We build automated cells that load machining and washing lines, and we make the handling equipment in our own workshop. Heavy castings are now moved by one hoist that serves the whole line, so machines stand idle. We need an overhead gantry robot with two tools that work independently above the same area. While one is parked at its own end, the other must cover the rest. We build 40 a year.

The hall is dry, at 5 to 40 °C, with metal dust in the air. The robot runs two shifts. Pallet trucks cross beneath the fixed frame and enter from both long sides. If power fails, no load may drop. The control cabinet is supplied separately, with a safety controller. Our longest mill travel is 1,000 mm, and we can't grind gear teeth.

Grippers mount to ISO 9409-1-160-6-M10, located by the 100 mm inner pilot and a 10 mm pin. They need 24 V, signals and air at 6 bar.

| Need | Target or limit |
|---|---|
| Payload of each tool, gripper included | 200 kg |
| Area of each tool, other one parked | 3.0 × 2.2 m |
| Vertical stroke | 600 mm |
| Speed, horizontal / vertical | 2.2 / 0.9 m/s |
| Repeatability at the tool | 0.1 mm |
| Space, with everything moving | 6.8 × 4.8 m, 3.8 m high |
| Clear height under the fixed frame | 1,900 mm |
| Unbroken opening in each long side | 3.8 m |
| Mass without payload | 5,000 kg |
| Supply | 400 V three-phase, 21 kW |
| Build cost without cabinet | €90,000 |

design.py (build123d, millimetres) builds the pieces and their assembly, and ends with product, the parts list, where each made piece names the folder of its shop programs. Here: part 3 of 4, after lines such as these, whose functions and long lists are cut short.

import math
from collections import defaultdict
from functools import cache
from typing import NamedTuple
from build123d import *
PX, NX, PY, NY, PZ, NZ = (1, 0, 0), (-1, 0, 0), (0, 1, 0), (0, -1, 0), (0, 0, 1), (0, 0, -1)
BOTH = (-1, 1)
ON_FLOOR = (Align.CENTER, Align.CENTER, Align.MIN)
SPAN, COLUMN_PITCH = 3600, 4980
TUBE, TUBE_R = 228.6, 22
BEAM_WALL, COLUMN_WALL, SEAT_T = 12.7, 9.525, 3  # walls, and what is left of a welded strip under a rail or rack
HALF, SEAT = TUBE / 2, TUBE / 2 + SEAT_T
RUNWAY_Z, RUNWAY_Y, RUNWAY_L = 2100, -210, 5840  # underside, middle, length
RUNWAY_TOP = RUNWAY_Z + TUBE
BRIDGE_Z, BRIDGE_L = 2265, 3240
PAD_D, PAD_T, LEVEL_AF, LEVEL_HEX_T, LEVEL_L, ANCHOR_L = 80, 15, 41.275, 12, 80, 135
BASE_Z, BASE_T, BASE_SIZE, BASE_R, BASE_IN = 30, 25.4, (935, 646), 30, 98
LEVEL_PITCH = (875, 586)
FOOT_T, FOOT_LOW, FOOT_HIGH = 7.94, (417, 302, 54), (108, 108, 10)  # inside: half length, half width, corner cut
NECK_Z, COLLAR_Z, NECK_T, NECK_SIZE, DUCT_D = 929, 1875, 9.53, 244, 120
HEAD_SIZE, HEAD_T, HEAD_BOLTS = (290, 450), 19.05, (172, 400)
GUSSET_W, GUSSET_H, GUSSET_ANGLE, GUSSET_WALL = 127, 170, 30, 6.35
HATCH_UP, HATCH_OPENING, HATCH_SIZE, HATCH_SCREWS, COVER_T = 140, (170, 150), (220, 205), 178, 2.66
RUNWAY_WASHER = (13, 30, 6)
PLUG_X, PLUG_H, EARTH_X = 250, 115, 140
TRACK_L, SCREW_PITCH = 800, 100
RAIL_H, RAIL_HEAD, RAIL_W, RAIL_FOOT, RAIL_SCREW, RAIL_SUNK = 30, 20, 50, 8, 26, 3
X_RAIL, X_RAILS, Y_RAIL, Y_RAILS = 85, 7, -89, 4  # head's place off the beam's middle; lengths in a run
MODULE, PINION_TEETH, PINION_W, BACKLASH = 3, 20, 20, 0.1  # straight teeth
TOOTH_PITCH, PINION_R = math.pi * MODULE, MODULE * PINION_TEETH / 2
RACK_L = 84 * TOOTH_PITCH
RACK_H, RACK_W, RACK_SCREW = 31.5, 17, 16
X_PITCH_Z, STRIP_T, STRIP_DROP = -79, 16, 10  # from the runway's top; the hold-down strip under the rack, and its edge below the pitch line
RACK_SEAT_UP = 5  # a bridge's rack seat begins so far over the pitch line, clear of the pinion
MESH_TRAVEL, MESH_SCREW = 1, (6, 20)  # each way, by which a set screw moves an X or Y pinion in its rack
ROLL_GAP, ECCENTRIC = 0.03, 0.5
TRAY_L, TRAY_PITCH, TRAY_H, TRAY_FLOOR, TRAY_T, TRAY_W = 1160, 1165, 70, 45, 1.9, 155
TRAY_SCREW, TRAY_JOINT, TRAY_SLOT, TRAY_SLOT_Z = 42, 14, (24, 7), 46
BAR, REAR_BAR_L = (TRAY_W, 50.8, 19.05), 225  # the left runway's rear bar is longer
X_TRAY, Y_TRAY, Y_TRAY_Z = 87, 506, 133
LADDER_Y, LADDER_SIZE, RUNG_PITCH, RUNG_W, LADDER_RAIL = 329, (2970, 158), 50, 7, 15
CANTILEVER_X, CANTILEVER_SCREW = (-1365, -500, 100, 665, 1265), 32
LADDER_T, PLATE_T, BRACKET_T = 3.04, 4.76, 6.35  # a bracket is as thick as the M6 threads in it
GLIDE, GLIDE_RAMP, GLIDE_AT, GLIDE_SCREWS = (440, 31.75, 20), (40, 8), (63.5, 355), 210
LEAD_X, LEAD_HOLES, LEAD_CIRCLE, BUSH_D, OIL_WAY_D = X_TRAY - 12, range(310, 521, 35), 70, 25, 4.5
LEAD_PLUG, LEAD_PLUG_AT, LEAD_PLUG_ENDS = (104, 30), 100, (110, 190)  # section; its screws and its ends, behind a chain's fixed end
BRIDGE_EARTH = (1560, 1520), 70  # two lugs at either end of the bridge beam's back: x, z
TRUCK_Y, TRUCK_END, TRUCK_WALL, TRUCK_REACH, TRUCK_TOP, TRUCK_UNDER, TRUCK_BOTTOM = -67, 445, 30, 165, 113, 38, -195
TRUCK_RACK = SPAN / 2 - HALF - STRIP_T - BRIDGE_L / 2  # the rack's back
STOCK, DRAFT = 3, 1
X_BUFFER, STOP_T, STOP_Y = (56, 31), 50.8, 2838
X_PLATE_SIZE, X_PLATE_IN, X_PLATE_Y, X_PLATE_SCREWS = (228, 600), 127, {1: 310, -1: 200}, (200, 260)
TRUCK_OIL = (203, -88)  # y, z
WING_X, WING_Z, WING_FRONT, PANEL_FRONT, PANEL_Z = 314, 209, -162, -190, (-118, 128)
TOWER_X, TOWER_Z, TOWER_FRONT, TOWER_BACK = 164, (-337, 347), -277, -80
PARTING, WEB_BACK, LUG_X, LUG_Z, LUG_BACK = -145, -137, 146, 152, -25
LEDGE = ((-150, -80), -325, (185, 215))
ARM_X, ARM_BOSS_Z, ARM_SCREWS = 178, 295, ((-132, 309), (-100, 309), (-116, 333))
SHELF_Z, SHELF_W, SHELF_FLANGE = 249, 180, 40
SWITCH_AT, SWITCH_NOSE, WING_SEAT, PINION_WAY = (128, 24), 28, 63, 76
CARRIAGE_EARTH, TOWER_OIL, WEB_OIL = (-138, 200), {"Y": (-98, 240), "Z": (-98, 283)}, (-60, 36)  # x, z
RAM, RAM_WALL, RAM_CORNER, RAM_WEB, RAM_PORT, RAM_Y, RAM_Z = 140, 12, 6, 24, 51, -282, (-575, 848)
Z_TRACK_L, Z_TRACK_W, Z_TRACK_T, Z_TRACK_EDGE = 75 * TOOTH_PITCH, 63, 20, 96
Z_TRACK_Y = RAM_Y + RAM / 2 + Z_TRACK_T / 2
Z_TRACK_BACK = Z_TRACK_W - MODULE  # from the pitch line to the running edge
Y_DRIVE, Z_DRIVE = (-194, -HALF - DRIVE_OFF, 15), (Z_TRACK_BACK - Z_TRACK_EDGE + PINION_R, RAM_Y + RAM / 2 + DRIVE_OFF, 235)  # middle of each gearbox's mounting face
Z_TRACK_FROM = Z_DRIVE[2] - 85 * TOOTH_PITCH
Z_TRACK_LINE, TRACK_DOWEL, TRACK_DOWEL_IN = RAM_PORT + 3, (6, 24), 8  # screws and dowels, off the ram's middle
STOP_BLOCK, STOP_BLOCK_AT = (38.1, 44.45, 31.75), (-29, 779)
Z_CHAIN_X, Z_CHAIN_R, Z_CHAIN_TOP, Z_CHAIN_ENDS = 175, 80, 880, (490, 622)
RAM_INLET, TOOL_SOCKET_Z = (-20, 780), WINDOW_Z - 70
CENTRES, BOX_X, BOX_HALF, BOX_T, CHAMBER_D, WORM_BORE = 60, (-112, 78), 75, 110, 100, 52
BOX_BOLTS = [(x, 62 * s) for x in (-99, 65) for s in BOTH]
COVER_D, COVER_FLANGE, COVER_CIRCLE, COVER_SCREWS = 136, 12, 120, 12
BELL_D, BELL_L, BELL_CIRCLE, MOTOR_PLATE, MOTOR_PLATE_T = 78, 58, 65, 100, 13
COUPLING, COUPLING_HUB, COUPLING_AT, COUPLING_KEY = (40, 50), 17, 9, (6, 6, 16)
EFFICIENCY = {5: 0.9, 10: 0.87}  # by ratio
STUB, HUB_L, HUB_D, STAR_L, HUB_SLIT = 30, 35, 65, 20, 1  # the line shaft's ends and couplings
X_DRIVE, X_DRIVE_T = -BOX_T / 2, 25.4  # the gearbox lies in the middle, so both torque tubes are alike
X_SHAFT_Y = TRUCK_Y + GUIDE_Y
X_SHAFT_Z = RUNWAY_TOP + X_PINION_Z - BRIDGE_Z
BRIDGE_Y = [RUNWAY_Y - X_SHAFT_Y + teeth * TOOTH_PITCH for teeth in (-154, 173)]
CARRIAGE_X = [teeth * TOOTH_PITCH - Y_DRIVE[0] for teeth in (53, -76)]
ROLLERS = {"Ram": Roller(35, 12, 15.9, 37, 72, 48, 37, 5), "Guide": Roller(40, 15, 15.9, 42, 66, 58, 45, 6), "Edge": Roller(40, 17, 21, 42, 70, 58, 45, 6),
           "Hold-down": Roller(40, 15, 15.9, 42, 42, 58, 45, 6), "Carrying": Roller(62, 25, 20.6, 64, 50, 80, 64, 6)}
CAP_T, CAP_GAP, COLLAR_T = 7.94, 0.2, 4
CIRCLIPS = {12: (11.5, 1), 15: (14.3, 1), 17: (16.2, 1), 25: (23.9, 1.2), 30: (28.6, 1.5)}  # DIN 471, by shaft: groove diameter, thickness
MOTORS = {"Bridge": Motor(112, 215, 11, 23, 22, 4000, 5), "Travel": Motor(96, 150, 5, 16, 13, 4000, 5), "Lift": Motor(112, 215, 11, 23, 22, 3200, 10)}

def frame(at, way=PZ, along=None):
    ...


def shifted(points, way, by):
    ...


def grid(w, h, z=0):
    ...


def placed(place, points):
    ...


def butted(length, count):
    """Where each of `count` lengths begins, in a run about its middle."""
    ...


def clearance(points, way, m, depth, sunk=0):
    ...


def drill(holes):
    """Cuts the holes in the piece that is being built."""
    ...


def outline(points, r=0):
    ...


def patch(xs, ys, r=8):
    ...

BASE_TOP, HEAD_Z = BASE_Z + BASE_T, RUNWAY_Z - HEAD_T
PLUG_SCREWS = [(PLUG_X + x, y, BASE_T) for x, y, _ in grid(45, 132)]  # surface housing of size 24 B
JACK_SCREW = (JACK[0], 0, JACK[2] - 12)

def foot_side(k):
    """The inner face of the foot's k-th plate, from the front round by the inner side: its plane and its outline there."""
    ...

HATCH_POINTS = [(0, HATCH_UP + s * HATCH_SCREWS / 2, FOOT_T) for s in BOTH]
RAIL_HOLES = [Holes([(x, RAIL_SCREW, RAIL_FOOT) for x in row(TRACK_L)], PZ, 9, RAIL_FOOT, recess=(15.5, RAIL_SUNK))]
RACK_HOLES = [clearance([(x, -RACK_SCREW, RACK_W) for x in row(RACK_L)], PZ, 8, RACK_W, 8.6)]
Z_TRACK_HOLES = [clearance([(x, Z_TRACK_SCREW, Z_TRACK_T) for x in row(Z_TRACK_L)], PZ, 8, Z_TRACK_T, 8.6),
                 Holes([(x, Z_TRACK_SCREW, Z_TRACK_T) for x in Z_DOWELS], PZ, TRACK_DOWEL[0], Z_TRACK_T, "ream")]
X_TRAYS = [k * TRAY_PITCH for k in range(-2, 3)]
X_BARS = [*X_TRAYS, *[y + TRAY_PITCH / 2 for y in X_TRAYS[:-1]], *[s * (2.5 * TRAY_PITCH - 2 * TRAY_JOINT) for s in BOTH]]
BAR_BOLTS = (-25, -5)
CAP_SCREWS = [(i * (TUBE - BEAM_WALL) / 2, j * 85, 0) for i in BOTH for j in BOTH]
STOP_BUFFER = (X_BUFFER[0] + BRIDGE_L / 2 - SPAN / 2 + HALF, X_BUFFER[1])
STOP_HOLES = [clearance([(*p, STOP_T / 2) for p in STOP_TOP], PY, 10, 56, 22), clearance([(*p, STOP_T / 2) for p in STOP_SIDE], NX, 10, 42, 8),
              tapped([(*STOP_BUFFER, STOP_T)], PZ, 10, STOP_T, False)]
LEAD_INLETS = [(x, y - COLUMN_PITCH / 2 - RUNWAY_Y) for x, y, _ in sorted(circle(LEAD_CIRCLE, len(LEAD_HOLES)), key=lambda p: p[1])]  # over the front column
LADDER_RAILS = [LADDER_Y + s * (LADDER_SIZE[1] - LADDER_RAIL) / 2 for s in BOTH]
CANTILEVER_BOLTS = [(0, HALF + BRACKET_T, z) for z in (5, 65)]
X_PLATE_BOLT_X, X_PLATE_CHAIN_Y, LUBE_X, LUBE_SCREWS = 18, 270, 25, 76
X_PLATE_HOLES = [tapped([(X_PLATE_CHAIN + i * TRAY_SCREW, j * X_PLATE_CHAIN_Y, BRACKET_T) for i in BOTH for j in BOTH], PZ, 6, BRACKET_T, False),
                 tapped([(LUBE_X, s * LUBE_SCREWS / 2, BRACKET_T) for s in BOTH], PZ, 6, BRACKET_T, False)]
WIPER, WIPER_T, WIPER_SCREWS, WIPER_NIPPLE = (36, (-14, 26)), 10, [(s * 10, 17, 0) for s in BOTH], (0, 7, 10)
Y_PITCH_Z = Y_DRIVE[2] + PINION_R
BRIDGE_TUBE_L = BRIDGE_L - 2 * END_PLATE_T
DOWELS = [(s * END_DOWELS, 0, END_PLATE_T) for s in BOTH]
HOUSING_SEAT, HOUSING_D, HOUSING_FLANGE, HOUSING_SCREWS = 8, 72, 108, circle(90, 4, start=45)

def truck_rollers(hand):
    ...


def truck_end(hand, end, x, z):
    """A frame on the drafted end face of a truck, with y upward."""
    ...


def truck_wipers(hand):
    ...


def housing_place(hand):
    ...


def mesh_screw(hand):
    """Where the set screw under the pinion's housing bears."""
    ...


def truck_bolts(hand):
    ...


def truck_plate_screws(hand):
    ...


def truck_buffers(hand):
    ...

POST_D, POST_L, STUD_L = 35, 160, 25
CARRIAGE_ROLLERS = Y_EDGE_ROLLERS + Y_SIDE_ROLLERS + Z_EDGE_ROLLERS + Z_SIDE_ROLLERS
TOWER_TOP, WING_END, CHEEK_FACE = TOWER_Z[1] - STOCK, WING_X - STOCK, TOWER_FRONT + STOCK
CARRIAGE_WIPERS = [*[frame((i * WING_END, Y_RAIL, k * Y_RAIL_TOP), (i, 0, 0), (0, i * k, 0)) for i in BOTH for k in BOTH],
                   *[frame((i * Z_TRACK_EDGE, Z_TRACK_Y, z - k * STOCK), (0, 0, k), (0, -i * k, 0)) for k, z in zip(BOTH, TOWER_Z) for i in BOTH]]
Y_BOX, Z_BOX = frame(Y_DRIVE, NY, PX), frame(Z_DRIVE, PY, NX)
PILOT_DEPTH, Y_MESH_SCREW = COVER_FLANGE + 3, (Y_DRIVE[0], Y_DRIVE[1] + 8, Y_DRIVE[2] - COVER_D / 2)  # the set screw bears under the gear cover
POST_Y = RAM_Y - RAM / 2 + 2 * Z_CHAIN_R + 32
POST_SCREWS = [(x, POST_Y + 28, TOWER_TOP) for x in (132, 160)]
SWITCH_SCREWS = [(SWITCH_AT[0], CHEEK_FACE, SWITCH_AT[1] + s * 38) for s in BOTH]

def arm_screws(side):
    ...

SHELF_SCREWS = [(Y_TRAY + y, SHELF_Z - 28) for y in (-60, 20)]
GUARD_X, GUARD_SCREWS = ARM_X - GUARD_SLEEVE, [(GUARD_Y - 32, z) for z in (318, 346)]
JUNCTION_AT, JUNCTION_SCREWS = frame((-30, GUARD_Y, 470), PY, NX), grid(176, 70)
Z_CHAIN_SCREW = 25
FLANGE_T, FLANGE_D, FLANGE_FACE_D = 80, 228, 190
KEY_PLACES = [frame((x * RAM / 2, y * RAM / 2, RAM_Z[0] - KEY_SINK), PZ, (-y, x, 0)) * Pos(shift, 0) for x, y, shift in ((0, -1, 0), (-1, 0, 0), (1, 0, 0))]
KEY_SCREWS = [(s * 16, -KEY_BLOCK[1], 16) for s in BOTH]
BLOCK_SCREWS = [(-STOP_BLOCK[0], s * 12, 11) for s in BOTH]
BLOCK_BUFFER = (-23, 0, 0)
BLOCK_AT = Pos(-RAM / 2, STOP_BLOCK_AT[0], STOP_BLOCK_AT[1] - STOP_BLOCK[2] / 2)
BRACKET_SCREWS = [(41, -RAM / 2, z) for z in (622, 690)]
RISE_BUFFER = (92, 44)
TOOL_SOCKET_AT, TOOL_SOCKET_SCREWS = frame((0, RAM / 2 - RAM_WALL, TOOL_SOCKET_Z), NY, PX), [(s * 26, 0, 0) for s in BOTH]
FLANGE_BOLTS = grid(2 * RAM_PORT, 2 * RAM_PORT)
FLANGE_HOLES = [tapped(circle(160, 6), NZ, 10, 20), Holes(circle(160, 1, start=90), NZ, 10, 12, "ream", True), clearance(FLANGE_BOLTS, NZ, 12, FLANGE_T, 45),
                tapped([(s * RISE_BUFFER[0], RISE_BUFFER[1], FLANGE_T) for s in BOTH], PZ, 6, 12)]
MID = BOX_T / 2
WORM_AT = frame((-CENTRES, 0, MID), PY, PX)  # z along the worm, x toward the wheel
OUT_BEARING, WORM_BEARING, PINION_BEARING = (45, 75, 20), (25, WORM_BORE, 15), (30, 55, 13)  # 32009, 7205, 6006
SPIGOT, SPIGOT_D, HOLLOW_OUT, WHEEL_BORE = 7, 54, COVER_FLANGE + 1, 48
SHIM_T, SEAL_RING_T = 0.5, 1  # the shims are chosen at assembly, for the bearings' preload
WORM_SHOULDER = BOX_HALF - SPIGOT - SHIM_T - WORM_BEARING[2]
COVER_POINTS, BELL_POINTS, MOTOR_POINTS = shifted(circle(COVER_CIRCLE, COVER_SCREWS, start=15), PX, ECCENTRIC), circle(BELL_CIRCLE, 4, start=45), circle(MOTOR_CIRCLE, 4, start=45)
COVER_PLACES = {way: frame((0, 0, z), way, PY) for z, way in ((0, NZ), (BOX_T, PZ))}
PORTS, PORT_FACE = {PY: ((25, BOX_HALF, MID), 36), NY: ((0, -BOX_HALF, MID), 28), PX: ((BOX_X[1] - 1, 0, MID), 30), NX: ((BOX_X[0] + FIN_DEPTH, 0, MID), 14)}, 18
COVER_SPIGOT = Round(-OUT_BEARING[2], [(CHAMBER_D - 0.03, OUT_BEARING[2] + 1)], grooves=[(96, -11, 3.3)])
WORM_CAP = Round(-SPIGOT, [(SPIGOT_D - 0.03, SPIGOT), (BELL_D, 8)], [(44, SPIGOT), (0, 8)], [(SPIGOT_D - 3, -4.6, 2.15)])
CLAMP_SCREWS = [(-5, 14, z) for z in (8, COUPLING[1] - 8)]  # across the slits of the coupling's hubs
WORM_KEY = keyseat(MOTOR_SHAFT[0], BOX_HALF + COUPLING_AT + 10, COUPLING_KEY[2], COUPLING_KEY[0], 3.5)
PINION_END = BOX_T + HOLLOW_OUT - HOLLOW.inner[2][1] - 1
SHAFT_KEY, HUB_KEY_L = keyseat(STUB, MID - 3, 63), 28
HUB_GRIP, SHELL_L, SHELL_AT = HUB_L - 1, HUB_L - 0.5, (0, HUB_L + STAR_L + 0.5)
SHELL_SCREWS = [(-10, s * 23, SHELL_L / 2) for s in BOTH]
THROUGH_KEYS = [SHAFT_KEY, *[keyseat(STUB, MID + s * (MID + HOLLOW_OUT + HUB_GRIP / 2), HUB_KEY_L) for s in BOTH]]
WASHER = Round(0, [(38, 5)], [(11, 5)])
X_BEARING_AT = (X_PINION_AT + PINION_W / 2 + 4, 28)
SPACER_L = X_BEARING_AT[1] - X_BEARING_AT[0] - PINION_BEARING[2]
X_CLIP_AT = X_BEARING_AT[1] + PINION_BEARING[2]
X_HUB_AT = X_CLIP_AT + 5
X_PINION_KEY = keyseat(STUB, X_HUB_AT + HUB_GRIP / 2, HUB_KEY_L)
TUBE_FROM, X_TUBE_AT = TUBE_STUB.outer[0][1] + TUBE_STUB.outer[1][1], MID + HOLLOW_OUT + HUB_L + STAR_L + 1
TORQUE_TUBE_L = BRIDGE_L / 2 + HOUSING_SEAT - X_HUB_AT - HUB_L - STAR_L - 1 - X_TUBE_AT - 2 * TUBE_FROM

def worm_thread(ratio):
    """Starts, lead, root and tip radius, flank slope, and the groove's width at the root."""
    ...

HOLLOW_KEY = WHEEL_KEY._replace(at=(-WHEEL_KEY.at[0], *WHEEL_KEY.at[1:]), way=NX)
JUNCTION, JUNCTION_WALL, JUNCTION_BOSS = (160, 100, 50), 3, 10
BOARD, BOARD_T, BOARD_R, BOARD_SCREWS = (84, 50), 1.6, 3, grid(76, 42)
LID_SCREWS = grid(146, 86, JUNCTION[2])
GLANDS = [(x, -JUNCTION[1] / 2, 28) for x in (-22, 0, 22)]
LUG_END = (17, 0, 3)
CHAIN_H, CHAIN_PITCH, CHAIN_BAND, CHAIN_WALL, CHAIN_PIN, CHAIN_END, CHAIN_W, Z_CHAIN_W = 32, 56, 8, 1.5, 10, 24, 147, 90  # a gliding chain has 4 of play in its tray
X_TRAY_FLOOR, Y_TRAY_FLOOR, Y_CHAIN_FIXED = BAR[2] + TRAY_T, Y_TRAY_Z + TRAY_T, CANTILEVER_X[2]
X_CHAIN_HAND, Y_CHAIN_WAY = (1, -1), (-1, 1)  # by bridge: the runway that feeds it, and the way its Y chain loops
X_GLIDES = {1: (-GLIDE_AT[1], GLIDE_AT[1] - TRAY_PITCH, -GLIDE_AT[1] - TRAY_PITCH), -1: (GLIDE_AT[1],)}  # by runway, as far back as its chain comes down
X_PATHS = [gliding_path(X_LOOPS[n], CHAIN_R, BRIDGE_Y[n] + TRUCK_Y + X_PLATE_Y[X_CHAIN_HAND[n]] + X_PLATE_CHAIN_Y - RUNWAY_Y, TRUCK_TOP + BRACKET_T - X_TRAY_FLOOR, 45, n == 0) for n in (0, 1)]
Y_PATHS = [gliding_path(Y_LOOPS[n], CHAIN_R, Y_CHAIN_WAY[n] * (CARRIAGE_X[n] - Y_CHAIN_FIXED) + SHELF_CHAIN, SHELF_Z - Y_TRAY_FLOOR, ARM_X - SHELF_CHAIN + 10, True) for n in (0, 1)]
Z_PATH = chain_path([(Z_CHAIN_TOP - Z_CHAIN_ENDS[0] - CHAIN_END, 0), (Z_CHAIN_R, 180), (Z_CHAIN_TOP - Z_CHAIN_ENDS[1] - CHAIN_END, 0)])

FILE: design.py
def energy_chain(path, width):
    """Two double-walled side bands of links, with crossbars, and an eye at each end."""
    count, h = round(len(path) / CHAIN_PITCH), CHAIN_H / 2
    pins = [Vector(path[round(k * (len(path) - 1) / count)][:2]) for k in range(count + 1)]
    links = [(Pos((a + b) / 2) * Rot(0, 0, math.degrees(math.atan2((b - a).Y, (b - a).X))), (b - a).length / 2) for a, b in zip(pins, pins[1:])]
    with BuildSketch() as band:
        add([place * outline([(-l - 5, 9 - h), (3 - l, -h), (l - 3, -h), (l + 5, 9 - h), (l + 5, h - 9), (l - 3, h), (3 - l, h), (-l - 5, h - 9)]) for place, l in links])
        with Locations(pins[0], pins[-1]):
            Circle(h - 3)
            Circle(CHAIN_PIN / 2 + 0.1, mode=Mode.SUBTRACT)
        with Locations(*pins[1:-1]):
            RegularPolygon(4, 6, mode=Mode.SUBTRACT)
    with BuildSketch() as bars:
        with Locations(*[place * Pos(0, s * (h - 6)) for place, _ in links for s in BOTH]):
            Rectangle(20, CHAIN_WALL)
    with BuildPart() as part:
        extrude(Plane.XZ * bars.sketch, amount=width / 2 - CHAIN_WALL, both=True)
        for y in (-width / 2, CHAIN_BAND - CHAIN_WALL - width / 2, width / 2 - CHAIN_BAND, width / 2 - CHAIN_WALL):
            extrude(Plane.XZ.offset(y) * band.sketch, amount=CHAIN_WALL, dir=NY)
    return part.part


def chain_end(width, screws):
    """The bracket on whose pins a chain's last link snaps and pivots, by up to 50 degrees at the far end of a stroke. The cables are tied to its comb."""
    inner = width / 2 - CHAIN_BAND - 0.2
    with BuildPart() as part:
        extrude(patch((-14, CHAIN_END + 10), (-inner, inner), 0), amount=4)
        with Locations((-14, 0)), GridLocations(0, 14, 1, int(inner // 7)):
            Box(16, 8, 4, align=(Align.MAX, Align.CENTER, Align.MIN))
        for s in BOTH:
            extrude(patch((CHAIN_END - 12, CHAIN_END + 10), (s * inner, s * (inner - 4)), 0), amount=CHAIN_H - 6)
            with Locations(frame((CHAIN_END, s * inner, CHAIN_H / 2), (0, s, 0))):
                Cylinder(CHAIN_PIN / 2, CHAIN_BAND, align=ON_FLOOR)
        drill([clearance([(0, s * screws, 4) for s in BOTH], PZ, 6, 4)])
    return part.part


# ---------------------------------------------------------------- assembly

PLACES, BODIES, JOINS = defaultdict(list), defaultdict(list), []
JOINTS, STOPS, COUPLES, DRIVES, TOOLS, SLINGS, CABLES = [], [], [], [], [], [], []
GROUPS = defaultdict(int)


class Kit:
    """Pieces that go together in one frame of reference: their places, their bodies and their steps of assembly."""

    def __init__(self, place, body, steps=None):
        self.place, self.body, self.steps = place, body, [] if steps is None else steps

    def at(self, place=Location(), body=None):
        """Another frame or body, in the same run of steps."""
        return Kit(self.place * place, body or self.body, self.steps)

    def aside(self, place=Location(), body=None):
        """A group that is built on the bench; fit() brings it in."""
        return Kit(self.place * place, body or self.body)

    def point(self, p):
        return [round(v, 3) for v in (self.place * Pos(p)).position]

    def way(self, v):
        return [round(a, 6) for a in (self.place * Pos(v)).position - self.place.position]

    def copy(self, name, place=Location(), body=None):
        PLACES[name].append(self.place * place)
        BODIES[body or self.body].append(f"{name}-{len(PLACES[name])}")
        return BODIES[body or self.body][-1]

    def step(self, copies, way=PZ, travel=100, **how):
        self.steps.append({"put": copies, **({} if "in_place" in how else {"from": self.way(way), "travel": travel}), **how})

    def put(self, name, place=Location(), way=PZ, travel=100, on=(), join=None, **how):
        copy = self.copy(name, place)
        self.step([copy], way, travel, **how)
        JOINS.extend([copy, other, join] for other in on)
        return copy

    def screws(self, name, points, way=PZ, lift=0, singly=False, **how):
        copies = [self.copy(name, frame(p, way)) for p in shifted(points, way, lift)]
        for some in [[c] for c in copies] if singly else [copies]:
            self.step(some, way, SCREWS[name][2] + 15, **how)

    def fit(self, name, group, way=PZ, travel=200, **how):
        GROUPS[name] += 1
        self.steps.append({"group": f"{name} {GROUPS[name]}", "steps": group.steps})
        group.step([f"@{name} {GROUPS[name]}"], way, travel, **how)
        self.steps.append(group.steps.pop())

    def bearing(self, name, place, way, travel, shaft, turning, housing=None):
        """Both rings go in together; the inner one is pressed on its shaft."""
        rings = self.copy(f"{name} inner ring", place, turning), self.copy(f"{name} outer ring", place)
        self.step(list(rings), way, travel)
        JOINS.append([rings[0], shaft, "press"])
        return rings

    def key(self, name, seat, **how):
        return self.put(name, frame(seat.at, seat.way, seat.along), seat.way, 15, **how)


# Screws that clamp thin metal, or that turn with a shaft, are locked by a nylon patch.
SCREWS = {
    "Rail screw": ("ISO7380", 8, 20), "Rack screw": ("ISO4762", 8, 25), "Long rack screw": ("ISO4762", 8, 40), "Bracket screw, thread lock": ("ISO4762", 8, 16),
    "Key screw": ("ISO4762", 8, 25), "Block screw": ("ISO4762", 8, 45), "Gearbox bolt": ("ISO4762", 8, 120), "Flange screw, thread lock": ("ISO4762", 8, 20), "Housing screw": ("ISO4762", 8, 30),
    "Shell screw": ("ISO4762", 8, 25), "Gear cover screw": ("ISO4762", 5, 16), "Drain plug": ("ISO4017", 10, 12),
    "Tray screw, thread lock": ("ISO7380", 6, 12), "Cover screw, thread lock": ("ISO7380", 6, 10), "Post screw, thread lock": ("ISO7380", 6, 16), "Guard screw, thread lock": ("ISO7380", 6, 35),
    "Cap screw": ("ISO4762", 6, 16), "Bar screw": ("ISO4762", 6, 25), "Bell screw": ("ISO4762", 6, 70),
    "Small cap screw": ("ISO4762", 5, 16), "End cap screw, thread lock": ("ISO7380", 5, 12), "Lid screw": ("ISO4762", 4, 12), "Board screw": ("ISO4762", 3, 6),
    "Shaft screw, thread lock": ("ISO4762", 10, 25), "Stop screw": ("ISO4762", 10, 45), "Oil plug": ("ISO4762", 10, 12), "Tool flange bolt": ("ISO4762", 12, 60), "Jack screw": ("ISO4017", 12, 55),
    "Runway bolt": ("ISO4017", 12, 40), "Truck bolt": ("ISO4762", 16, 50)}
# The safety controller lets no axis come to a buffer at more than 250 mm/s: 33 J from a bridge, 14 J from a carriage, 17 J from a ram.
# Even at full speed the drop buffer gives only 25, and the ram's tracks reach 42 past their upper rollers when it touches.
BUFFERS = {"Buffer": (35, 70, 10, 15), "Bridge buffer": (35, 70, 10, 15), "Drop buffer": (30, 55, 8, 12), "Rise buffer": (20, 30, 6, 10)}


def earth(kit, place, **how):
    kit.at(place).put("Earth lug", travel=20, **how)
    kit.at(place).screws("Cover screw, thread lock", [(0, 0, 1)], **how)


def bush(kit, at, way, wall):
    kit.put("Cable bush", frame(at, way), way, 20, [wall], "snap")


def column(site, fed):
    for p in grid(*LEVEL_PITCH):
        site.put("Anchor", Pos(p) * Pos(BASE_IN, 0, ANCHOR_L), PZ, 50)
        site.put("Floor pad", Pos(p) * Pos(BASE_IN, 0), PZ, ANCHOR_L + 5)
    weldment = site.aside()
    base = weldment.at(Pos(BASE_IN, 0, BASE_Z))
    floor, sides = base.put("Base plate"), []
    for k, name in enumerate(("face", "inner corner", "inner side", "inner corner", "face", "outer corner", "outer side", "outer corner")):
        plane, turned_over = foot_side(k)[0], Pos(0, 0, FOOT_T) * Rot(0, 180, 0) if k in (3, 4, 5) else Location()
        sides.append(weldment.put(f"Foot {name}", Location(plane) * turned_over, tuple(plane.z_dir), 100, [floor, *sides[-1:], *sides[:1] * (k == 7)], "weld"))
    below = sides[::2]
    for name, z in (("Neck plate", NECK_Z), ("Column shaft", NECK_Z + NECK_T), ("Neck plate", COLLAR_Z), ("Head tube", COLLAR_Z + NECK_T), ("Head plate", HEAD_Z)):
        tube, below = below[0], [weldment.put(name, Pos(0, 0, z), PZ, 100, below, "weld")]
    for a in (0, 180):
        weldment.at(Rot(0, 0, a)).put("Gusset", Pos(0, TUBE / 2, HEAD_Z - GUSSET_H) * Rot(-GUSSET_ANGLE, 0, 0) * Rot(0, 0, 180), PY, 120, [tube, *below], "weld")
    weldment.put("Jack block", Pos(HEAD_SIZE[0] / 2, 0, HEAD_Z), PX, 50, below, "weld")
    for p in grid(*LEVEL_PITCH):
        base.put("Levelling screw", Pos(p) * Pos(0, 0, PAD_T - BASE_Z), NZ, LEVEL_L)
        base.put("Lock nut", Pos(p) * Pos(0, 0, BASE_T), PZ, 45)
    hatch = weldment.at(Location(foot_side(2)[0]))
    if fed:
        through_hatch = lambda lift: [base.way((0, 0, lift)), base.way((500, 0, 0))]
        earth(base, Pos(EARTH_X, 0, BASE_T), path=through_hatch(PLUG_H))
        base.put("Base connector", Pos(PLUG_X, 0, BASE_T), path=through_hatch(70))
        base.screws("End cap screw, thread lock", PLUG_SCREWS, PZ, 5, path=through_hatch(PLUG_H + 15))
        wire, height = EARTH_X + LUG_END[0], BASE_T + LUG_END[2]
        cable("Earth", run(base, LINES["Earth"][0], [(PLUG_X - 28.5, 0, height + 20), (wire + 45, 0, height + 20), (wire + 20, 0, height), (wire, 0, height)]))
    hatch.put("Hatch cover", Pos(0, HATCH_UP, FOOT_T))
    hatch.screws("Cover screw, thread lock", HATCH_POINTS, PZ, COVER_T)
    site.fit("column", weldment, PZ, 200)
    for p in grid(*LEVEL_PITCH, PAD_T + LEVEL_L):
        site.put("Anchor washer", Pos(p) * Pos(BASE_IN, 0), PZ, 45)
        site.put("Anchor nut", Pos(p) * Pos(BASE_IN, 0, 3), PZ, 45)


def tray(kit, middles, glides):
    """Pairs of tray sides along y, with a pair of glide rails about each y of `glides`."""
    for y in middles:
        for s in BOTH:
            side = kit.aside(Pos(0, y) * Rot(0, 0, 90 - 90 * s))
            side.put("Tray side")
            for along in [s * (g - y) for g in glides if abs(g - y) < TRAY_L / 2]:
                side.put("Glide rail", frame((GLIDE_AT[0] - GLIDE[2] / 2, along, TRAY_T), PX, PY))
                side.screws("Cap screw", [(GLIDE_AT[0], along + j * GLIDE_SCREWS / 2, 0) for j in BOTH], NZ)
            kit.fit("tray side", side, PZ, 100)


def plug(kit):
    """Where the leads of a chain are unplugged."""
    kit.put("Lead plug", travel=60)
    kit.screws("Tray screw, thread lock", [(0, s * TRAY_SCREW, 4) for s in BOTH])

def seat_rails(rails, beam):
    """Welds on the last strips of a beam; once these are machined, its rails go on."""
    for rail in rails:
        rail.put("Rail seat", Pos(0, -RAIL_HEAD / 2, -SEAT_T), PZ, 50, [beam], "weld")
    for rail in rails:
        rail.put("Rail")
        rail.screws("Rail screw", RAIL_HOLES[0].points, PZ, -RAIL_SUNK)


def runway(site, side):
    beam = site.aside(Pos(side * SPAN / 2, RUNWAY_Y, RUNWAY_TOP) * Rot(0, 0, 90 - 90 * side))
    tube = beam.put("Runway beam")
    rails = [beam.at(frame((-X_RAIL, y + TRACK_L, SEAT_T), PZ, NY)) for y in butted(TRACK_L, X_RAILS)]
    for y in butted(RACK_L, X_RAILS):
        beam.put("Hold-down strip", frame((-HALF, y + RACK_L, X_PITCH_Z - STRIP_DROP), NX, NY), NX, 50, [tube], "weld")
    seat_rails(rails, tube)
    for (x, y), hole in zip(LEAD_INLETS, LEAD_HOLES):
        bush(beam, (side * x, side * y, -TUBE), NZ, tube)
        bush(beam, (LEAD_X, -side * hole, 0), PZ, tube)
    racks = []
    for y in butted(RACK_L, X_RAILS):
        rack = beam.at(frame((-HALF - STRIP_T, y, X_PITCH_Z), NX, PY))
        racks.append(rack.put("Rack"))
        rack.screws("Long rack screw", RACK_HOLES[0].points, PZ, -8.6)
    bars = [*X_BARS, -side * LEAD_PLUG_AT]
    for y in bars:
        beam.put("Rear tray bar" if (side, y) == (-1, X_BARS[-2]) else "Tray bar", Pos(X_TRAY, y))
    beam.screws("Bar screw", [(X_TRAY + x, y, BAR[2] - 6.6) for x in BAR_BOLTS for y in bars])
    tray(beam.at(Pos(X_TRAY, 0, BAR[2])), X_TRAYS, X_GLIDES[side])
    beam.screws("Tray screw, thread lock", [(X_TRAY + i * TRAY_SCREW, y + j * (TRAY_PITCH / 2 - TRAY_JOINT), X_TRAY_FLOOR) for y in X_TRAYS for i in BOTH for j in (-1, 0, 1) if j or y])
    plug(beam.at(frame((X_TRAY, bars[-1], X_TRAY_FLOOR), PZ, (0, side, 0))))
    for s in BOTH:
        cap = beam.at(frame((0, s * RUNWAY_L / 2, -HALF), (0, s, 0), PX))
        cap.put("End cap")
        cap.screws("End cap screw, thread lock", CAP_SCREWS, PZ, COVER_T)
    site.fit("runway", beam)
    for c in BOTH:
        head = site.at(Pos(side * SPAN / 2, c * COLUMN_PITCH / 2, HEAD_Z) * Rot(0, 0, 90 + 90 * side))
        for p in grid(*HEAD_BOLTS):
            way_in = [head.way((0, 0, -50)), head.way((2 * p[0], 0, 0))]
            head.put("Runway washer", frame(p, NZ), path=way_in)
            head.screws("Runway bolt", [p], NZ, RUNWAY_WASHER[2], path=way_in)
        head.screws("Jack screw", [(HALF + SCREWS["Jack screw"][2], 0, JACK_SCREW[2])], PX)
    return site.at(Pos(side * SPAN / 2, RUNWAY_Y, RUNWAY_TOP) * Rot(0, 0, 90 - 90 * side)), racks[::side]


def end_stop(beam, end):
    stop = beam.at(frame((-HALF, end * (STOP_Y + STOP_T / 2) + STOP_T / 2, 0), NY, PX))
    stop.put("Stop bracket", way=(-1, 1, 0))
    for holes in STOP_HOLES[:2]:
        stop.screws("Stop screw", holes.points, holes.way, -holes.recess[1])
    return stop.put("Buffer", frame((*STOP_BUFFER, STOP_T * (end > 0)), (0, 0, end)), (0, 0, end), 20)


def rollers(kit, units):
    for kind, place in units:
        r, size, cap = ROLLERS[kind], "Guide" if kind == "Hold-down" else kind, "Guide" if kind in ("Hold-down", "Edge") else kind
        seat = kit.at(place)
        unit = seat.aside()
        pin = unit.put(f"{kind} roller pin")
        unit.put(f"{size} roller", Pos(ECCENTRIC, 0, -r.reach), NZ, 30, [pin], "press")
        unit.put(f"{size} roller circlip", Pos(ECCENTRIC, 0, -r.reach - r.width / 2 - CIRCLIPS[r.bore][1]), NZ, 10)
        kit.fit("roller unit", unit, PZ, r.reach + r.width + 10)
        # No slit collar: four screws draw the cap down on the pin's collar, and friction keeps the setting
        seat.put(f"{cap} roller cap", Pos(0, 0, CAP_GAP), PZ, 15, [pin], "clamp")
        seat.screws("Cap screw" if r.m == 6 else "Small cap screw", grid(r.screws, r.screws, CAP_GAP + CAP_T))


def wipers(kit, places):
    for place in places:
        unit = kit.aside(place)
        unit.put("Wiper")
        unit.put("Oil nipple", Pos(WIPER_NIPPLE), PZ, 10)
        unit.put("Wiper felt", way=NZ, travel=10)
        kit.fit("wiper", unit, PZ, 20)
        kit.at(place).screws("Small cap screw", WIPER_SCREWS, PZ, WIPER_T)


def shaft_end(kit, z, way):
    kit.put("Shaft washer", frame((0, 0, z), way), way, 30)
    kit.screws("Shaft screw, thread lock", [(0, 0, z)], way, WASHER.outer[0][1])


def shell(coupling, z):
    coupling.put("Coupling shell", Pos(0, 0, z), NX, 30)
    coupling.screws("Shell screw", shifted(SHELL_SCREWS, PZ, z), NX)


def hub(kit, shaft, key, z, way):
    """Keys and clamps a coupling to a shaft's end; its other hub stays open for the torque tube."""
    kit.key("Hub key", key)
    end = kit.at(frame((0, 0, z), way, PX))
    coupling = end.put("Shaft coupling", Location(), PZ, HUB_L + 5, [shaft], "clamp")
    shell(end, SHELL_AT[0])
    return coupling, end.place


def gearbox(host, place, axis, size, through=False):
    """One worm gearbox with its motor and output shaft, built on the bench and bolted on."""
    servo = MOTORS[size]
    box, kind = host.aside(place), "Travel" if servo.ratio == 5 else "Lift"
    out, fast = f"{axis} pinion", f"{axis} worm"
    box.put("Gear housing")
    hollow = box.aside(body=out)
    sleeve = hollow.put("Hollow shaft")
    hollow.key("Wheel key", HOLLOW_KEY)
    the_wheel = hollow.put(f"{kind} wheel")
    box.fit("wheel", hollow, PZ, 130)
    worm_axis, shaft = box.at(WORM_AT), box.aside(WORM_AT)
    the_worm = shaft.at(body=fast).put(f"{kind} worm")
    shaft.bearing("Worm bearing", frame((0, 0, WORM_SHOULDER)), PZ, 60, the_worm, fast)
    box.fit("worm", shaft, PZ, 150, lead=round(worm_thread(servo.ratio)[1], 3), at=shaft.point((0, 0, 0)))  # screwed into the wheel's throat
    worm_axis.bearing("Worm bearing", frame((0, 0, -WORM_SHOULDER), NZ), NZ, 40, the_worm, fast)
    for face in map(box.at, COVER_PLACES.values()):
        face.bearing("Output bearing", Pos(0, 0, -OUT_BEARING[2]), PZ, 40, sleeve, out)
        face.put("Output shim", travel=20)
        lid = face.aside()
        cover = lid.put("Gear cover")
        lid.put("Cover O-ring", Pos(ECCENTRIC, 0, COVER_SPIGOT.grooves[0][1] + COVER_SPIGOT.grooves[0][2] / 2), in_place="opened")
        box.fit("gear cover", lid, PZ, 40)
        face.screws("Gear cover screw", COVER_POINTS, PZ, COVER_FLANGE - 5.2)
        face.put("Output seal", Pos(0, 0, COVER_FLANGE - 8), PZ, 15, [cover], "press")
    for s, name in ((-1, "Worm cap"), (1, "Motor bell")):
        worm_axis.put("Worm shim", frame((0, 0, s * (BOX_HALF - SPIGOT - SHIM_T)), (0, 0, s)), (0, 0, s), 45)
        end = worm_axis.aside(frame((0, 0, s * BOX_HALF), (0, 0, s), PX))
        cap = end.put(name)
        end.put("Worm O-ring", Pos(0, 0, WORM_CAP.grooves[0][1] + WORM_CAP.grooves[0][2] / 2), in_place="opened")
        if s > 0:
            end.put("Worm seal", Pos(0, 0, 0), PZ, BELL_L + 10, [cap], "press")
        box.fit("worm cover", end, PZ, 50)
    worm_axis.screws("Cap screw", shifted(BELL_POINTS, NZ, BOX_HALF + 8), NZ)
    for way, (at, _) in PORTS.items():
        box.put("Sealing ring", frame(at, way), way, 20)
        if box.way(way)[2] > 0.5:
            box.put("Breather", frame(shifted([at], way, SEAL_RING_T)[0], way), way, 30)
        else:
            box.screws("Drain plug" if way == NY else "Oil plug", [at], way, SEAL_RING_T)
    top, face = BOX_HALF + BELL_L, BOX_HALF + BELL_L + MOTOR_PLATE_T
    turning, clamps = worm_axis.at(body=fast), shifted(CLAMP_SCREWS, PZ, BOX_HALF + COUPLING_AT)
    turning.key("Worm key", WORM_KEY, path=[turning.way((5, 0, 0)), turning.way((0, 0, BELL_L))])
    coupling = turning.put("Coupling", Pos(0, 0, BOX_HALF + COUPLING_AT), PZ, 60, [the_worm], "clamp")
    turning.screws("Small cap screw", clamps[:1], NX, path=[turning.way((-55, 0, 0))])
    worm_axis.put("Motor plate", Pos(0, 0, top), PZ, 30)
    worm_axis.screws("Bell screw", BELL_POINTS, PZ, face - 3 - 6.2)
    drive = [worm_axis.copy(f"{size} motor", Pos(0, 0, face)), worm_axis.copy(f"{size} motor rotor", Pos(0, 0, face), fast)]
    worm_axis.step(drive, PZ, 50)
    JOINS.append([drive[1], coupling, "clamp"])
    worm_axis.screws("Flange screw, thread lock", MOTOR_POINTS, PZ, face + 10)
    turning.screws("Small cap screw", clamps[1:], NX, path=[turning.way((-55, 0, 0))])
    spindle = box.aside(body=out)
    the_shaft = spindle.put("Through shaft" if through else "Pinion shaft")
    spindle.key("Shaft key", SHAFT_KEY)
    box.fit("output shaft", spindle, NZ, 190)
    if not through:
        shaft_end(box.at(body=out), PINION_END + 1, PZ)
    hubs = {s: hub(box.at(body=out), the_shaft, key, MID + s * (MID + HOLLOW_OUT), (0, 0, s)) for s, key in zip(BOTH, THROUGH_KEYS[1:]) if through}
    host.fit("gearbox", box, PZ, 220)
    mounted = host.at(place)
    mounted.screws("Gearbox bolt", [(*p, BOX_T - 8.6) for p in BOX_BOLTS], singly=True)
    for name, kit in ((out, mounted), (fast, mounted.at(WORM_AT))):
        JOINTS.append({"name": name, "type": "hinge", "on": host.body, "moves": name, "at": kit.point((0, 0, MID * (name == out))), "axis": kit.way(PZ)})
    COUPLES.append({"follows": fast, "drive": out, "ratio": servo.ratio, "between": [the_worm, the_wheel]})
    # At the pinion's rim: the motor's torque by ratio and efficiency
    force = lambda torque: round(torque * servo.ratio * EFFICIENCY[servo.ratio] / PINION_R * 1000, -1)
    DRIVES.append({"joint": axis, "by": drive, "rated": force(servo.rated), "peak": force(servo.peak), "speed": round(servo.rpm / 60 / servo.ratio * PINION_TEETH * TOOTH_PITCH, -2), "brake": True})
    return mounted.at(body=out), the_shaft, hubs


def rack_drive(axis, shaft, pinion_copy, rack, toward_rack, along):
    """The pinion rolls on its rack as the slide moves `along`, seen from the rack."""
    sense = Vector(along).cross(Vector(toward_rack)).dot(Vector(shaft.way(PZ)))
    COUPLES.insert(len(COUPLES) - 1, {"follows": f"{axis} pinion", "drive": axis, "ratio": round(sense) * 360 / (PINION_TEETH * TOOTH_PITCH), "between": [pinion_copy, rack]})


def x_drive(bridge, axis, rack):
    """Each torque tube lies between two elastomer couplings, which take 0.9 degrees and 1.5 of length each.

    Its ends are clamped, to 200 N m, once the bridge is squared and both pinions bear.
    """
    shaft, _, inner = gearbox(bridge, X_BOX, axis, "Bridge", through=True)
    for hand in BOTH:
        seat = truck_place(hand) * housing_place(hand)
        unit = bridge.aside(seat)
        spindle, turning = unit.aside(Rot(0, 0, 180)), unit.at(Rot(0, 0, 180), shaft.body)
        the_pinion = spindle.at(body=shaft.body).put("Truck pinion")
        spindle.bearing("Pinion bearing", Pos(0, 0, X_BEARING_AT[0]), PZ, 110, the_pinion, shaft.body)
        spindle.at(body=shaft.body).put("Bearing spacer", Pos(0, 0, X_BEARING_AT[1] - SPACER_L), PZ, 95)
        unit.put("Pinion housing")
        unit.fit("truck pinion", spindle, NZ, 120)
        unit.bearing("Pinion bearing", Pos(0, 0, X_BEARING_AT[1]), PZ, 60, the_pinion, shaft.body)
        turning.put("Pinion circlip", Pos(0, 0, X_CLIP_AT), PZ, 45)
        outer = hub(turning, the_pinion, X_PINION_KEY, X_HUB_AT, PZ)
        bridge.fit("pinion unit", unit, PZ, 80)
        bridge.at(truck_place(hand)).put("Mesh screw", frame(shifted([mesh_screw(hand)], NZ, MESH_SCREW[1])[0], NZ), NZ, 60)
        bridge.at(seat).screws("Housing screw", HOUSING_SCREWS, PZ, 12, singly=True)
        tube = bridge.aside(frame((hand * X_TUBE_AT, X_SHAFT_Y, X_SHAFT_Z), (hand, 0, 0), PZ), shaft.body)
        the_tube = tube.put("Torque tube", Pos(0, 0, TUBE_FROM))
        stubs = [tube.put("Tube stub", frame((0, 0, z), (0, 0, s)), (0, 0, -s), 30, [the_tube], "weld") for z, s in ((0, 1), (TORQUE_TUBE_L + 2 * TUBE_FROM, -1))]
        bridge.fit("torque tube", tube, PX, 200)
        for (coupling, place), stub in zip((inner[hand], outer), stubs):
            shell(Kit(place, shaft.body, bridge.steps), SHELL_AT[1])
            JOINS.append([coupling, stub, "clamp"])
    rack_drive(axis, shaft, the_pinion, rack, PZ, PY)


X_BOX = frame((X_DRIVE, X_SHAFT_Y, X_SHAFT_Z), PX, NZ)


def truck_place(hand):
    return Pos(hand * BRIDGE_L / 2, TRUCK_Y, RUNWAY_TOP - BRIDGE_Z)


def bridge_on_bench(bench, n):
    """Beam, tracks, carriage and trucks."""
    beam, made = bench.put("Bridge beam"), {}
    ends = {hand: frame((hand * BRIDGE_TUBE_L / 2, 0, 0), (hand, 0, 0), PY) for hand in BOTH}
    plates = {hand: bench.put("Bridge end plate", place, (hand, 0, 0), 50, [beam], "weld") for hand, place in ends.items()}
    bench.put("Gearbox plate", X_BOX, PY, 50, [beam], "weld")
    for x in butted(RACK_L, Y_RAILS):
        bench.put("Rack seat", frame((x, -HALF, Y_PITCH_Z + RACK_SEAT_UP), NY, PX), NY, 50, [beam], "weld")
    seat_rails([bench.at(place) for x in butted(TRACK_L, Y_RAILS) for place in (frame((x, Y_RAIL, SEAT), PZ, PX), frame((x + TRACK_L, Y_RAIL, -SEAT), NZ, NX))], beam)
    made["racks"] = []
    for x in butted(RACK_L, Y_RAILS):
        rack = bench.at(frame((x + RACK_L, -SEAT, Y_PITCH_Z), NY, NX))
        made["racks"].append(rack.put("Rack"))
        rack.screws("Rack screw", RACK_HOLES[0].points, PZ, -8.6)
    carriage = bench.aside(Pos(CARRIAGE_X[n], 0), f"carriage {n + 1}")
    made["carriage"] = carriage.put("Carriage")
    rollers(carriage, CARRIAGE_ROLLERS)
    wipers(carriage, CARRIAGE_WIPERS)
    bench.fit("carriage", carriage, PX, BRIDGE_L / 2 - CARRIAGE_X[n] + WING_X + 50)
    for hand, name in ((-1, "Left truck"), (1, "Right truck")):
        for p in DOWELS:
            bench.at(ends[hand]).put("Dowel", Pos(p) * Pos(0, 0, -15), PZ, 30, [plates[hand]], "press")
        end = bench.aside(truck_place(hand))
        made[hand] = end.put(name)
        rollers(end, truck_rollers(hand))
        wipers(end, truck_wipers(hand))
        made["buffers", hand] = [end.put("Buffer", frame(p, (-hand, 0, 0)), (-hand, 0, 0), 20) for p in truck_buffers(hand)]
        if n == 0:
            post = end.at(truck_end(hand, 1, *X_BUFFER))
            post.put("Post stud", Pos(0, 0, STUD_L / 2), travel=STUD_L)
            post.put("Buffer post", travel=20)
            made["spacer"] = post.put("Bridge buffer", Pos(0, 0, POST_L), travel=20)  # keeps the bridges apart
        bench.fit("truck", end, (hand, 0, 0), 50)
        bench.at(truck_place(hand)).screws("Truck bolt", truck_bolts(hand), (hand, 0, 0))
    return made


def ram(carriage, n):
    bench, made = carriage.aside(Pos(0, RAM_Y), f"ram {n + 1}"), {"racks": []}
    bush(bench, (RAM / 2, *RAM_INLET), PX, bench.put("Ram"))
    for z in (Z_TRACK_FROM, Z_TRACK_FROM + Z_TRACK_L):
        x = Z_TRACK_EDGE - Z_TRACK_BACK
        for name, place in (("Ram rack", frame((-x, RAM / 2, z), PY, PZ)), ("Ram track", frame((x, RAM / 2, z + Z_TRACK_L), PY, NZ))):
            copy = bench.at(place).put(name)
            made["racks"] += [copy] * (name == "Ram rack")
            for pin, p in zip(("Track dowel", "Diamond pin"), shifted(Z_TRACK_HOLES[1].points, NZ, Z_TRACK_T + TRACK_DOWEL_IN)):
                bench.at(place).put(pin, Pos(p), PZ, 35, [copy], "press")
            bench.at(place).screws("Rack screw", Z_TRACK_HOLES[0].points, PZ, -8.6)
    bench.at(TOOL_SOCKET_AT).put("Tool socket", travel=RAM)
    bench.at(TOOL_SOCKET_AT).screws("End cap screw, thread lock", TOOL_SOCKET_SCREWS, PZ, 4)
    face = bench.at(Pos(0, 0, RAM_Z[0] - FLANGE_T))
    made["flange"] = face.put("Tool flange", way=NZ)
    face.screws("Tool flange bolt", FLANGE_BOLTS, NZ, -45)
    for place in KEY_PLACES:
        bench.at(place).put("Flange key")
        bench.at(place).screws("Key screw", KEY_SCREWS, NY, -6)
    made["rise"] = [face.put("Rise buffer", Pos(p), PZ, 12) for p in FLANGE_HOLES[3].points][0]
    carriage.fit("ram", bench, NZ, 1250)  # it hangs on the crane until its stop block is on
    on_ram = carriage.at(Pos(0, RAM_Y), bench.body)
    block = on_ram.at(BLOCK_AT)
    block.put("Stop block", way=NX)
    block.screws("Block screw", BLOCK_SCREWS, NX, -9)
    made["drop"] = block.put("Drop buffer", frame(BLOCK_BUFFER, NZ), NZ, 15)
    on_ram.put("Chain bracket", way=NY)
    on_ram.screws("Post screw, thread lock", BRACKET_SCREWS, NY, BRACKET_T)
    TOOLS.append({"on": made["flange"], "at": face.point((0, 0, 0)), "payload_kg": 200})
    return on_ram, made


CARRIAGE_LUG = frame((CARRIAGE_EARTH[0], TOWER_BACK, CARRIAGE_EARTH[1]), PY, PZ)


def bridge_lug(hand, k):
    return frame((hand * BRIDGE_EARTH[0][k], HALF, BRIDGE_EARTH[1]), PY, PZ)


def carriage_fittings(carriage):
    earth(carriage, CARRIAGE_LUG)
    carriage.put("Limit switch", frame((SWITCH_AT[0], CHEEK_FACE, SWITCH_AT[1]), NY, PX), NY)
    carriage.screws("Cap screw", SWITCH_SCREWS, NY, 6, singly=True)
    carriage.put("Chain post")
    carriage.screws("Post screw, thread lock", POST_SCREWS, PZ, BRACKET_T)
    for s in BOTH:
        carriage.put("Chain arm", frame((ARM_X if s > 0 else -ARM_X - PLATE_T, 0, 0), PX, PY), (s, 0, 0))
        carriage.screws("Bracket screw, thread lock", arm_screws(s), (s, 0, 0), PLATE_T)
    carriage.put("Chain shelf")
    carriage.put("Guard plate", travel=400)
    for s in BOTH:
        carriage.screws("Tray screw, thread lock", [(s * ARM_X, *p) for p in SHELF_SCREWS], (s, 0, 0), PLATE_T)
        for p in GUARD_SCREWS:
            carriage.put("Guard sleeve", frame((s * GUARD_X, *p), (s, 0, 0)), PY, 60)
        carriage.screws("Guard screw, thread lock", [(s * ARM_X, *p) for p in GUARD_SCREWS], (s, 0, 0), PLATE_T)
    box = carriage.aside(JUNCTION_AT)
    box.put("Junction box")
    for p in GLANDS:
        box.put("Cable gland", frame(p, NY), NY, 10)
    box.put("Distribution board", Pos(0, 0, JUNCTION_BOSS))
    box.screws("Board screw", BOARD_SCREWS, PZ, JUNCTION_BOSS + BOARD_T)
    box.put("Junction lid", Pos(0, 0, JUNCTION[2]))
    box.screws("Lid screw", LID_SCREWS, PZ, 4)
    carriage.fit("junction box", box, PZ, 50)
    carriage.at(JUNCTION_AT).screws("End cap screw, thread lock", JUNCTION_SCREWS, PZ, 4)


def bridge_trays(bridge, n):
    for x in CANTILEVER_X:
        bridge.put("Cantilever", Pos(x, 0), PZ, 200)
        bridge.at(Pos(x, 0)).screws("Bracket screw, thread lock", CANTILEVER_BOLTS, PY)
    bridge.put("Ladder", Pos(0, LADDER_Y, Y_TRAY_Z))
    bridge.screws("Cover screw, thread lock", [(x, y, Y_TRAY_Z + LADDER_T) for x in CANTILEVER_X for y in LADDER_RAILS])
    run = bridge.at(Pos(0, Y_TRAY, Y_TRAY_Z) * Rot(0, 0, -90))
    tray(run, X_TRAYS[1:4], [-Y_CHAIN_WAY[n] * GLIDE_AT[1]])
    run.screws("Cover screw, thread lock", [(s * TRAY_SCREW, x, TRAY_T) for x in CANTILEVER_X if x != Y_CHAIN_FIXED for s in BOTH])
    for s in BOTH:
        run.put("Tray bar", Pos(0, s * TRAY_PITCH / 2, -BAR[2]), NZ)
        run.screws("Tray screw, thread lock", [(i * TRAY_SCREW, s * TRAY_PITCH / 2 + j * TRAY_JOINT, TRAY_T) for i in BOTH for j in BOTH])
    hand = X_CHAIN_HAND[n]
    behind = run.at(Pos(0, Y_CHAIN_FIXED + hand * LEAD_PLUG_AT))
    behind.put("Tray bar", Pos(0, 0, -BAR[2]), NZ, 30)
    plug(behind.at(frame((0, 0, TRAY_T), PZ, (0, -hand, 0))))
    on_truck = bridge.at(truck_place(hand))
    shelf = on_truck.at(Pos(hand * X_PLATE_IN, X_PLATE_Y[hand], TRUCK_TOP) * Rot(0, 0, 90 - 90 * hand))
    shelf.put("Chain plate")
    on_truck.screws("Bracket screw, thread lock", truck_plate_screws(hand), PZ, BRACKET_T)
    shelf.put("Lubricator", Pos(LUBE_X, 0, BRACKET_T))
    shelf.screws("Tray screw, thread lock", X_PLATE_HOLES[1].points, PZ, 5)
    for k in (0, 1):
        earth(bridge, bridge_lug(hand, k))


def chain(fixed, moving, name, path, kind, screws, over=0):
    """Screws down both end brackets, the moving one turned `over`, and lays the chain between them."""
    far = fixed.at(Pos(path[-1][0] - CHAIN_END, 0, path[-1][1]) * Rot(over, 0, 0) * Pos(0, 0, -CHAIN_H / 2), moving)
    for kit, fastener in ((fixed, "Tray screw, thread lock"), (far, "Cover screw, thread lock")):
        kit.put(f"{kind} chain end", travel=20)
        kit.screws(fastener, [(0, s * screws, 4) for s in BOTH])
    SLINGS.append([fixed.put(name, in_place="threaded"), fixed.body, moving])


def slide(name, on, moves, at, axis, ends):
    """ends: at each end of the range, its value and the two copies that meet there."""
    JOINTS.append({"name": name, "type": "slide", "on": on, "moves": moves, "at": at, "axis": axis, "range": [round(v, 2) for v, _ in ends]})
    STOPS.extend({"joint": name, "at": round(v, 2), "between": pair} for v, pair in ends)


def machine():
    site = Kit(Location(), "frame")
    for side in BOTH:
        for c in BOTH:
            column(site.at(Pos(side * SPAN / 2, c * COLUMN_PITCH / 2) * Rot(0, 0, 90 + 90 * side)), fed=c < 0)
    runways, made = {side: runway(site, side) for side in BOTH}, {}
    for n in (1, 0):
        bench = site.aside(Pos(0, BRIDGE_Y[n], BRIDGE_Z), f"bridge {n + 1}")
        made[n] = bridge_on_bench(bench, n)
        site.fit("bridge", bench, NY, BRIDGE_Y[n] - RUNWAY_Y + RUNWAY_L / 2 + 700)
    buffers = {(side, end): end_stop(runways[side][0], side * end) for side in BOTH for end in BOTH}
    slope = math.tan(math.radians(DRAFT))
    truck_end_y = TRUCK_END - (X_BUFFER[0] - BUFFERS["Buffer"][0] / 2 - TRUCK_WALL) * slope
    x_limit = [RUNWAY_Y + s * (STOP_Y - BUFFERS["Buffer"][1] - truck_end_y) - TRUCK_Y for s in BOTH]
    apart = 2 * truck_end_y + POST_L + BUFFERS["Bridge buffer"][1]
    y_limit = BRIDGE_L / 2 - BUFFERS["Buffer"][1] - WING_X
    for n in (0, 1):
        k, y, x, hand = n + 1, BRIDGE_Y[n], CARRIAGE_X[n], X_CHAIN_HAND[n]
        bridge = site.at(Pos(0, y, BRIDGE_Z), f"bridge {k}")
        carriage = bridge.at(Pos(x, 0), f"carriage {k}")
        outer, inner = (x_limit[n] - y, [made[n][1], buffers[1, BOTH[n]]]), (x_limit[1 - n] + BOTH[n] * apart - y, [made[0]["spacer"], made[1][1]])
        slide(f"X{k}", "frame", bridge.body, bridge.point((0, 0, 0)), PY, [outer, inner][::-BOTH[n]])
        # The bridges share the runways: this range holds with the other one parked at its own end.
        JOINTS[-1]["after"] = {f"X{2 - n}": round(x_limit[1 - n] - BRIDGE_Y[1 - n], 2)}
        slide(f"Y{k}", bridge.body, carriage.body, carriage.point((0, Y_RAIL, 0)), PX, [(s * y_limit - x, [made[n]["carriage"], made[n]["buffers", s][1]]) for s in BOTH])
        on_ram, lift = ram(carriage, n)
        drop = STOP_BLOCK_AT[1] - STOP_BLOCK[2] / 2 - BUFFERS["Drop buffer"][1] - LEDGE[2][1] - 3 + (PARTING - RAM_Y - STOP_BLOCK_AT[0] - BUFFERS["Drop buffer"][0] / 2) * slope
        rise = TOWER_Z[0] + (PARTING - RAM_Y - RISE_BUFFER[1] - 10) * slope - RAM_Z[0] - BUFFERS["Rise buffer"][1]
        slide(f"Z{k}", carriage.body, on_ram.body, carriage.point((0, Z_TRACK_Y, 0)), PZ, [(-drop, [lift["drop"], made[n]["carriage"]]), (rise, [lift["rise"], made[n]["carriage"]])])
        x_drive(bridge, f"X{k}", runways[1][1][int((y + X_SHAFT_Y - RUNWAY_Y) / RACK_L + X_RAILS / 2)])
        rack_drive(f"Y{k}", *gearbox(carriage, Y_BOX, f"Y{k}", "Travel")[:2], made[n]["racks"][int((x + Y_DRIVE[0]) / RACK_L + Y_RAILS / 2)], PZ, PX)
        carriage.put("Mesh screw", frame(shifted([Y_MESH_SCREW], NZ, MESH_SCREW[1])[0], NZ), NZ, 25)
        rack_drive(f"Z{k}", *gearbox(carriage, Z_BOX, f"Z{k}", "Lift")[:2], lift["racks"][1], NX, NZ)
        bridge_trays(bridge, n)
        carriage_fittings(carriage)
        runs = [site.at(frame((hand * (SPAN / 2 + X_TRAY), RUNWAY_Y, RUNWAY_TOP + X_TRAY_FLOOR), PZ, PY)),
                bridge.at(frame((Y_CHAIN_FIXED, Y_TRAY, Y_TRAY_FLOOR), PZ, (Y_CHAIN_WAY[n], 0, 0))), carriage.at(frame((Z_CHAIN_X, POST_Y, Z_CHAIN_ENDS[0]), NY, PZ))]
        chain(runs[0], bridge.body, ("Front", "Rear")[n] + " X energy chain", X_PATHS[n], "Wide", TRAY_SCREW)
        chain(runs[1], carriage.body, ("Front", "Rear")[n] + " Y energy chain", Y_PATHS[n], "Wide", TRAY_SCREW)
        chain(runs[2], on_ram.body, "Z energy chain", Z_PATH, "Narrow", Z_CHAIN_SCREW, 180)
        wiring(n, site, bridge, carriage, on_ram, runs)
    return site.steps


LINES = {"Control": (6.5, "black rubber"), "Air": (10, "black plastic"), "Y": (13, "black rubber"), "Z": (15, "black rubber"), "X": (15, "black rubber"),
         "Earth": (5, "black rubber"), "Lubricator": (5, "black rubber"), "Tool": (6.5, "black rubber"), "Switch": (5, "black rubber"),
         "Y oil": (4, "black plastic"), "Z oil": (4, "black plastic"), "X oil": (4, "black plastic")}
X_LANES = {"Control": -42, "Air": -30, "Y": -14, "Z": 3, "X": 20, "Earth": 33, "Lubricator": 42}  # in the X chain, outward
Y_LANES = {"Z": -21, "Y": -4, "Air": 12, "Control": 24, "Earth": 32, "Y oil": 39, "Z oil": 45}  # in the Y chain, rearward
LADDER_LANES = {name: LADDER_Y - 16 + lane for name, lane in {"X": -38, **Y_LANES, "X oil": 51}.items()}

BEND = 3.3  # radius of a cable's bends, in diameters


def run(kit, d, corners):
    """A cable's way along straights from corner to corner."""
    points = [Vector(p) for p in corners]
    ways = [(b - a).normalized() for a, b in zip(points, points[1:])]
    marks = [(points[0], ways[0])]
    for p, before, after in zip(points[1:], ways, ways[1:]):
        cut = BEND * d * math.tan(math.radians(before.get_angle(after)) / 2)
        marks += [(p - before * cut, before), (p + after * cut, after)]
    return [[kit.body, kit.point(p), kit.way(w)] for p, w in [*marks, (points[-1], ways[-1])]]


def in_chain(fixed, moving, path, lane):
    """A cable's way through a chain: what has passed the loop's crest goes with the moving end."""
    bends = [k for k in range(1, len(path) - 1) if abs(path[k + 1][2] - 2 * path[k][2] + path[k - 1][2]) > 0.05 or path[k][2] // 60 != path[k - 1][2] // 60]
    marks = sorted({*bends, *range(0, len(path), 250)})
    marks = [k for k, after in zip(marks, [*marks[1:], len(path)]) if after - k > 30]
    heading = lambda k: (math.cos(math.radians(path[k][2])), 0, math.sin(math.radians(path[k][2])))
    return [[moving if path[k][2] > 170 else fixed.body, fixed.point((path[k][0], lane, path[k][1])), fixed.way(heading(k))] for k in marks]


def motor_socket(box, kind, side):
    """Where the cable meets a motor's angled socket, which is turned to `side`."""
    width, length = MOTORS[kind][:2]
    return placed(box * WORM_AT, [(width / 2 - 12 + 10 * side[0], 14 * side[1], BOX_HALF + BELL_L + MOTOR_PLATE_T + length + 13)])[0]


def cable(name, through):
    CABLES.append({"d": LINES[name][0], "finish": LINES[name][1], "through": through})


X_PLATE_LANE = RUNWAY_TOP + TRUCK_TOP + BRACKET_T + CHAIN_H / 2 - BRIDGE_Z  # heights at which cables leave the X and the Y chain
SHELF_LANE = SHELF_Z + CHAIN_H / 2


def on_ladder(name, x):
    return x, LADDER_LANES[name], Y_TRAY_Z + LADDER_T + LINES[name][0] / 2 + 0.6


def from_plug(fixed, moving, path, lane):
    """From the plug behind a chain's fixed end, through the chain."""
    return [[fixed.body, fixed.point((-LEAD_PLUG_ENDS[0], lane, CHAIN_H / 2)), fixed.way(PX)], *in_chain(fixed, moving, path, lane)]


def up_to_chain(name, hand, site):
    """From the connector through column and runway to the X chain's plug.

    These lengths never move: they are drawn into the runway on the bench, before its end caps go on, and their contacts are crimped afterwards.
    """
    k, lane, lower = list(X_LANES).index(name), X_LANES[name], RUNWAY_TOP + X_TRAY_FLOOR + CHAIN_H / 2
    plug, (x, y), hole, level = (-hand * (BASE_IN + PLUG_X), lane - COLUMN_PITCH / 2 - RUNWAY_Y), LEAD_INLETS[k], (hand * LEAD_X, -LEAD_HOLES[-1 - k]), RUNWAY_Z + HALF - lane
    corners = [(*plug, BASE_TOP + PLUG_H), (*plug, 260), (x, y, 800), (x, y, level), (*hole, level), (*hole, lower + 8), *[(hand * (X_TRAY + lane), y, lower) for y in (-LEAD_PLUG_ENDS[1] - 50, -LEAD_PLUG_ENDS[1])]]
    return run(site.at(Pos(hand * SPAN / 2, RUNWAY_Y, 0)), LINES[name][0], corners)


def along_bridge(hand):
    """The corners on the bridge, by name: of what comes out of the X chain, and of what begins on the bridge."""
    middle, z, stem = TRUCK_Y + X_PLATE_Y[hand], X_PLATE_LANE, BRIDGE_L / 2 + X_PLATE_IN + LUBE_X
    fed, begun, turn_in = {}, {}, {**LADDER_LANES, "Earth": LADDER_LANES["X"] - 13, "Lubricator": middle}
    for name, lane in X_LANES.items():
        x = hand * (SPAN / 2 + X_TRAY + lane)
        fed[name] = [(x, middle + X_PLATE_CHAIN_Y + 10, z), (x, turn_in[name], z)]
    for name in ("Control", "Air", "Y", "Z", "X"):
        fed[name] += [(hand * 1630, turn_in[name], z), on_ladder(name, hand * 1440)]
    _, y, level = fed["X"][-1]
    motor_end, lugs = motor_socket(X_BOX, "Bridge", (0, -hand)), [placed(bridge_lug(hand, k), [LUG_END])[0] for k in (0, 1)]
    fed["X"] += [(hand * 256, y, level), (hand * 180, y, level - 76), (hand * 160, *motor_end[1:]), motor_end]
    fed["Lubricator"] += [(hand * (stem + 13), middle, z)]
    fed["Earth"] += [(lugs[0][0], turn_in["Earth"], z), (*lugs[0][:2], z - 30), lugs[0]]
    begun["Earth"] = [lugs[1], (*lugs[1][:2], 145), (lugs[1][0], LADDER_LANES["Earth"], 145), on_ladder("Earth", hand * 1440)]
    for k, name in enumerate(("Y oil", "Z oil", "X oil")):
        x, y = hand * (stem - 90 + 7 * k), middle - 2 + 4.5 * k
        begun[name] = [(hand * (stem - 12), y, z), (hand * (stem - 42), y, z), (x, y, z + 16), (x, LADDER_LANES[name], z + 16), on_ladder(name, hand * 1440)]

    # An oil tube passes each truck's wall, and ends over its pinion.
    inside, (y, level) = BRIDGE_L / 2 - 20, placed(truck_place(1), [(0, *TRUCK_OIL)])[0][1:]
    drip = lambda s: [(s * inside, y, level), *[(s * (BRIDGE_L / 2 + TRUCK_RACK - RACK_W / 2), v, level) for v in (y, X_SHAFT_Y - PINION_R + 1)]]
    begun["X oil"] += [on_ladder("X oil", -hand * inside), (-hand * inside, y, 100), *drip(-hand)]
    return fed, begun, [(hand * (stem - 12), middle - 6.5, z), (hand * inside, middle - 6.5, z), *drip(hand)]
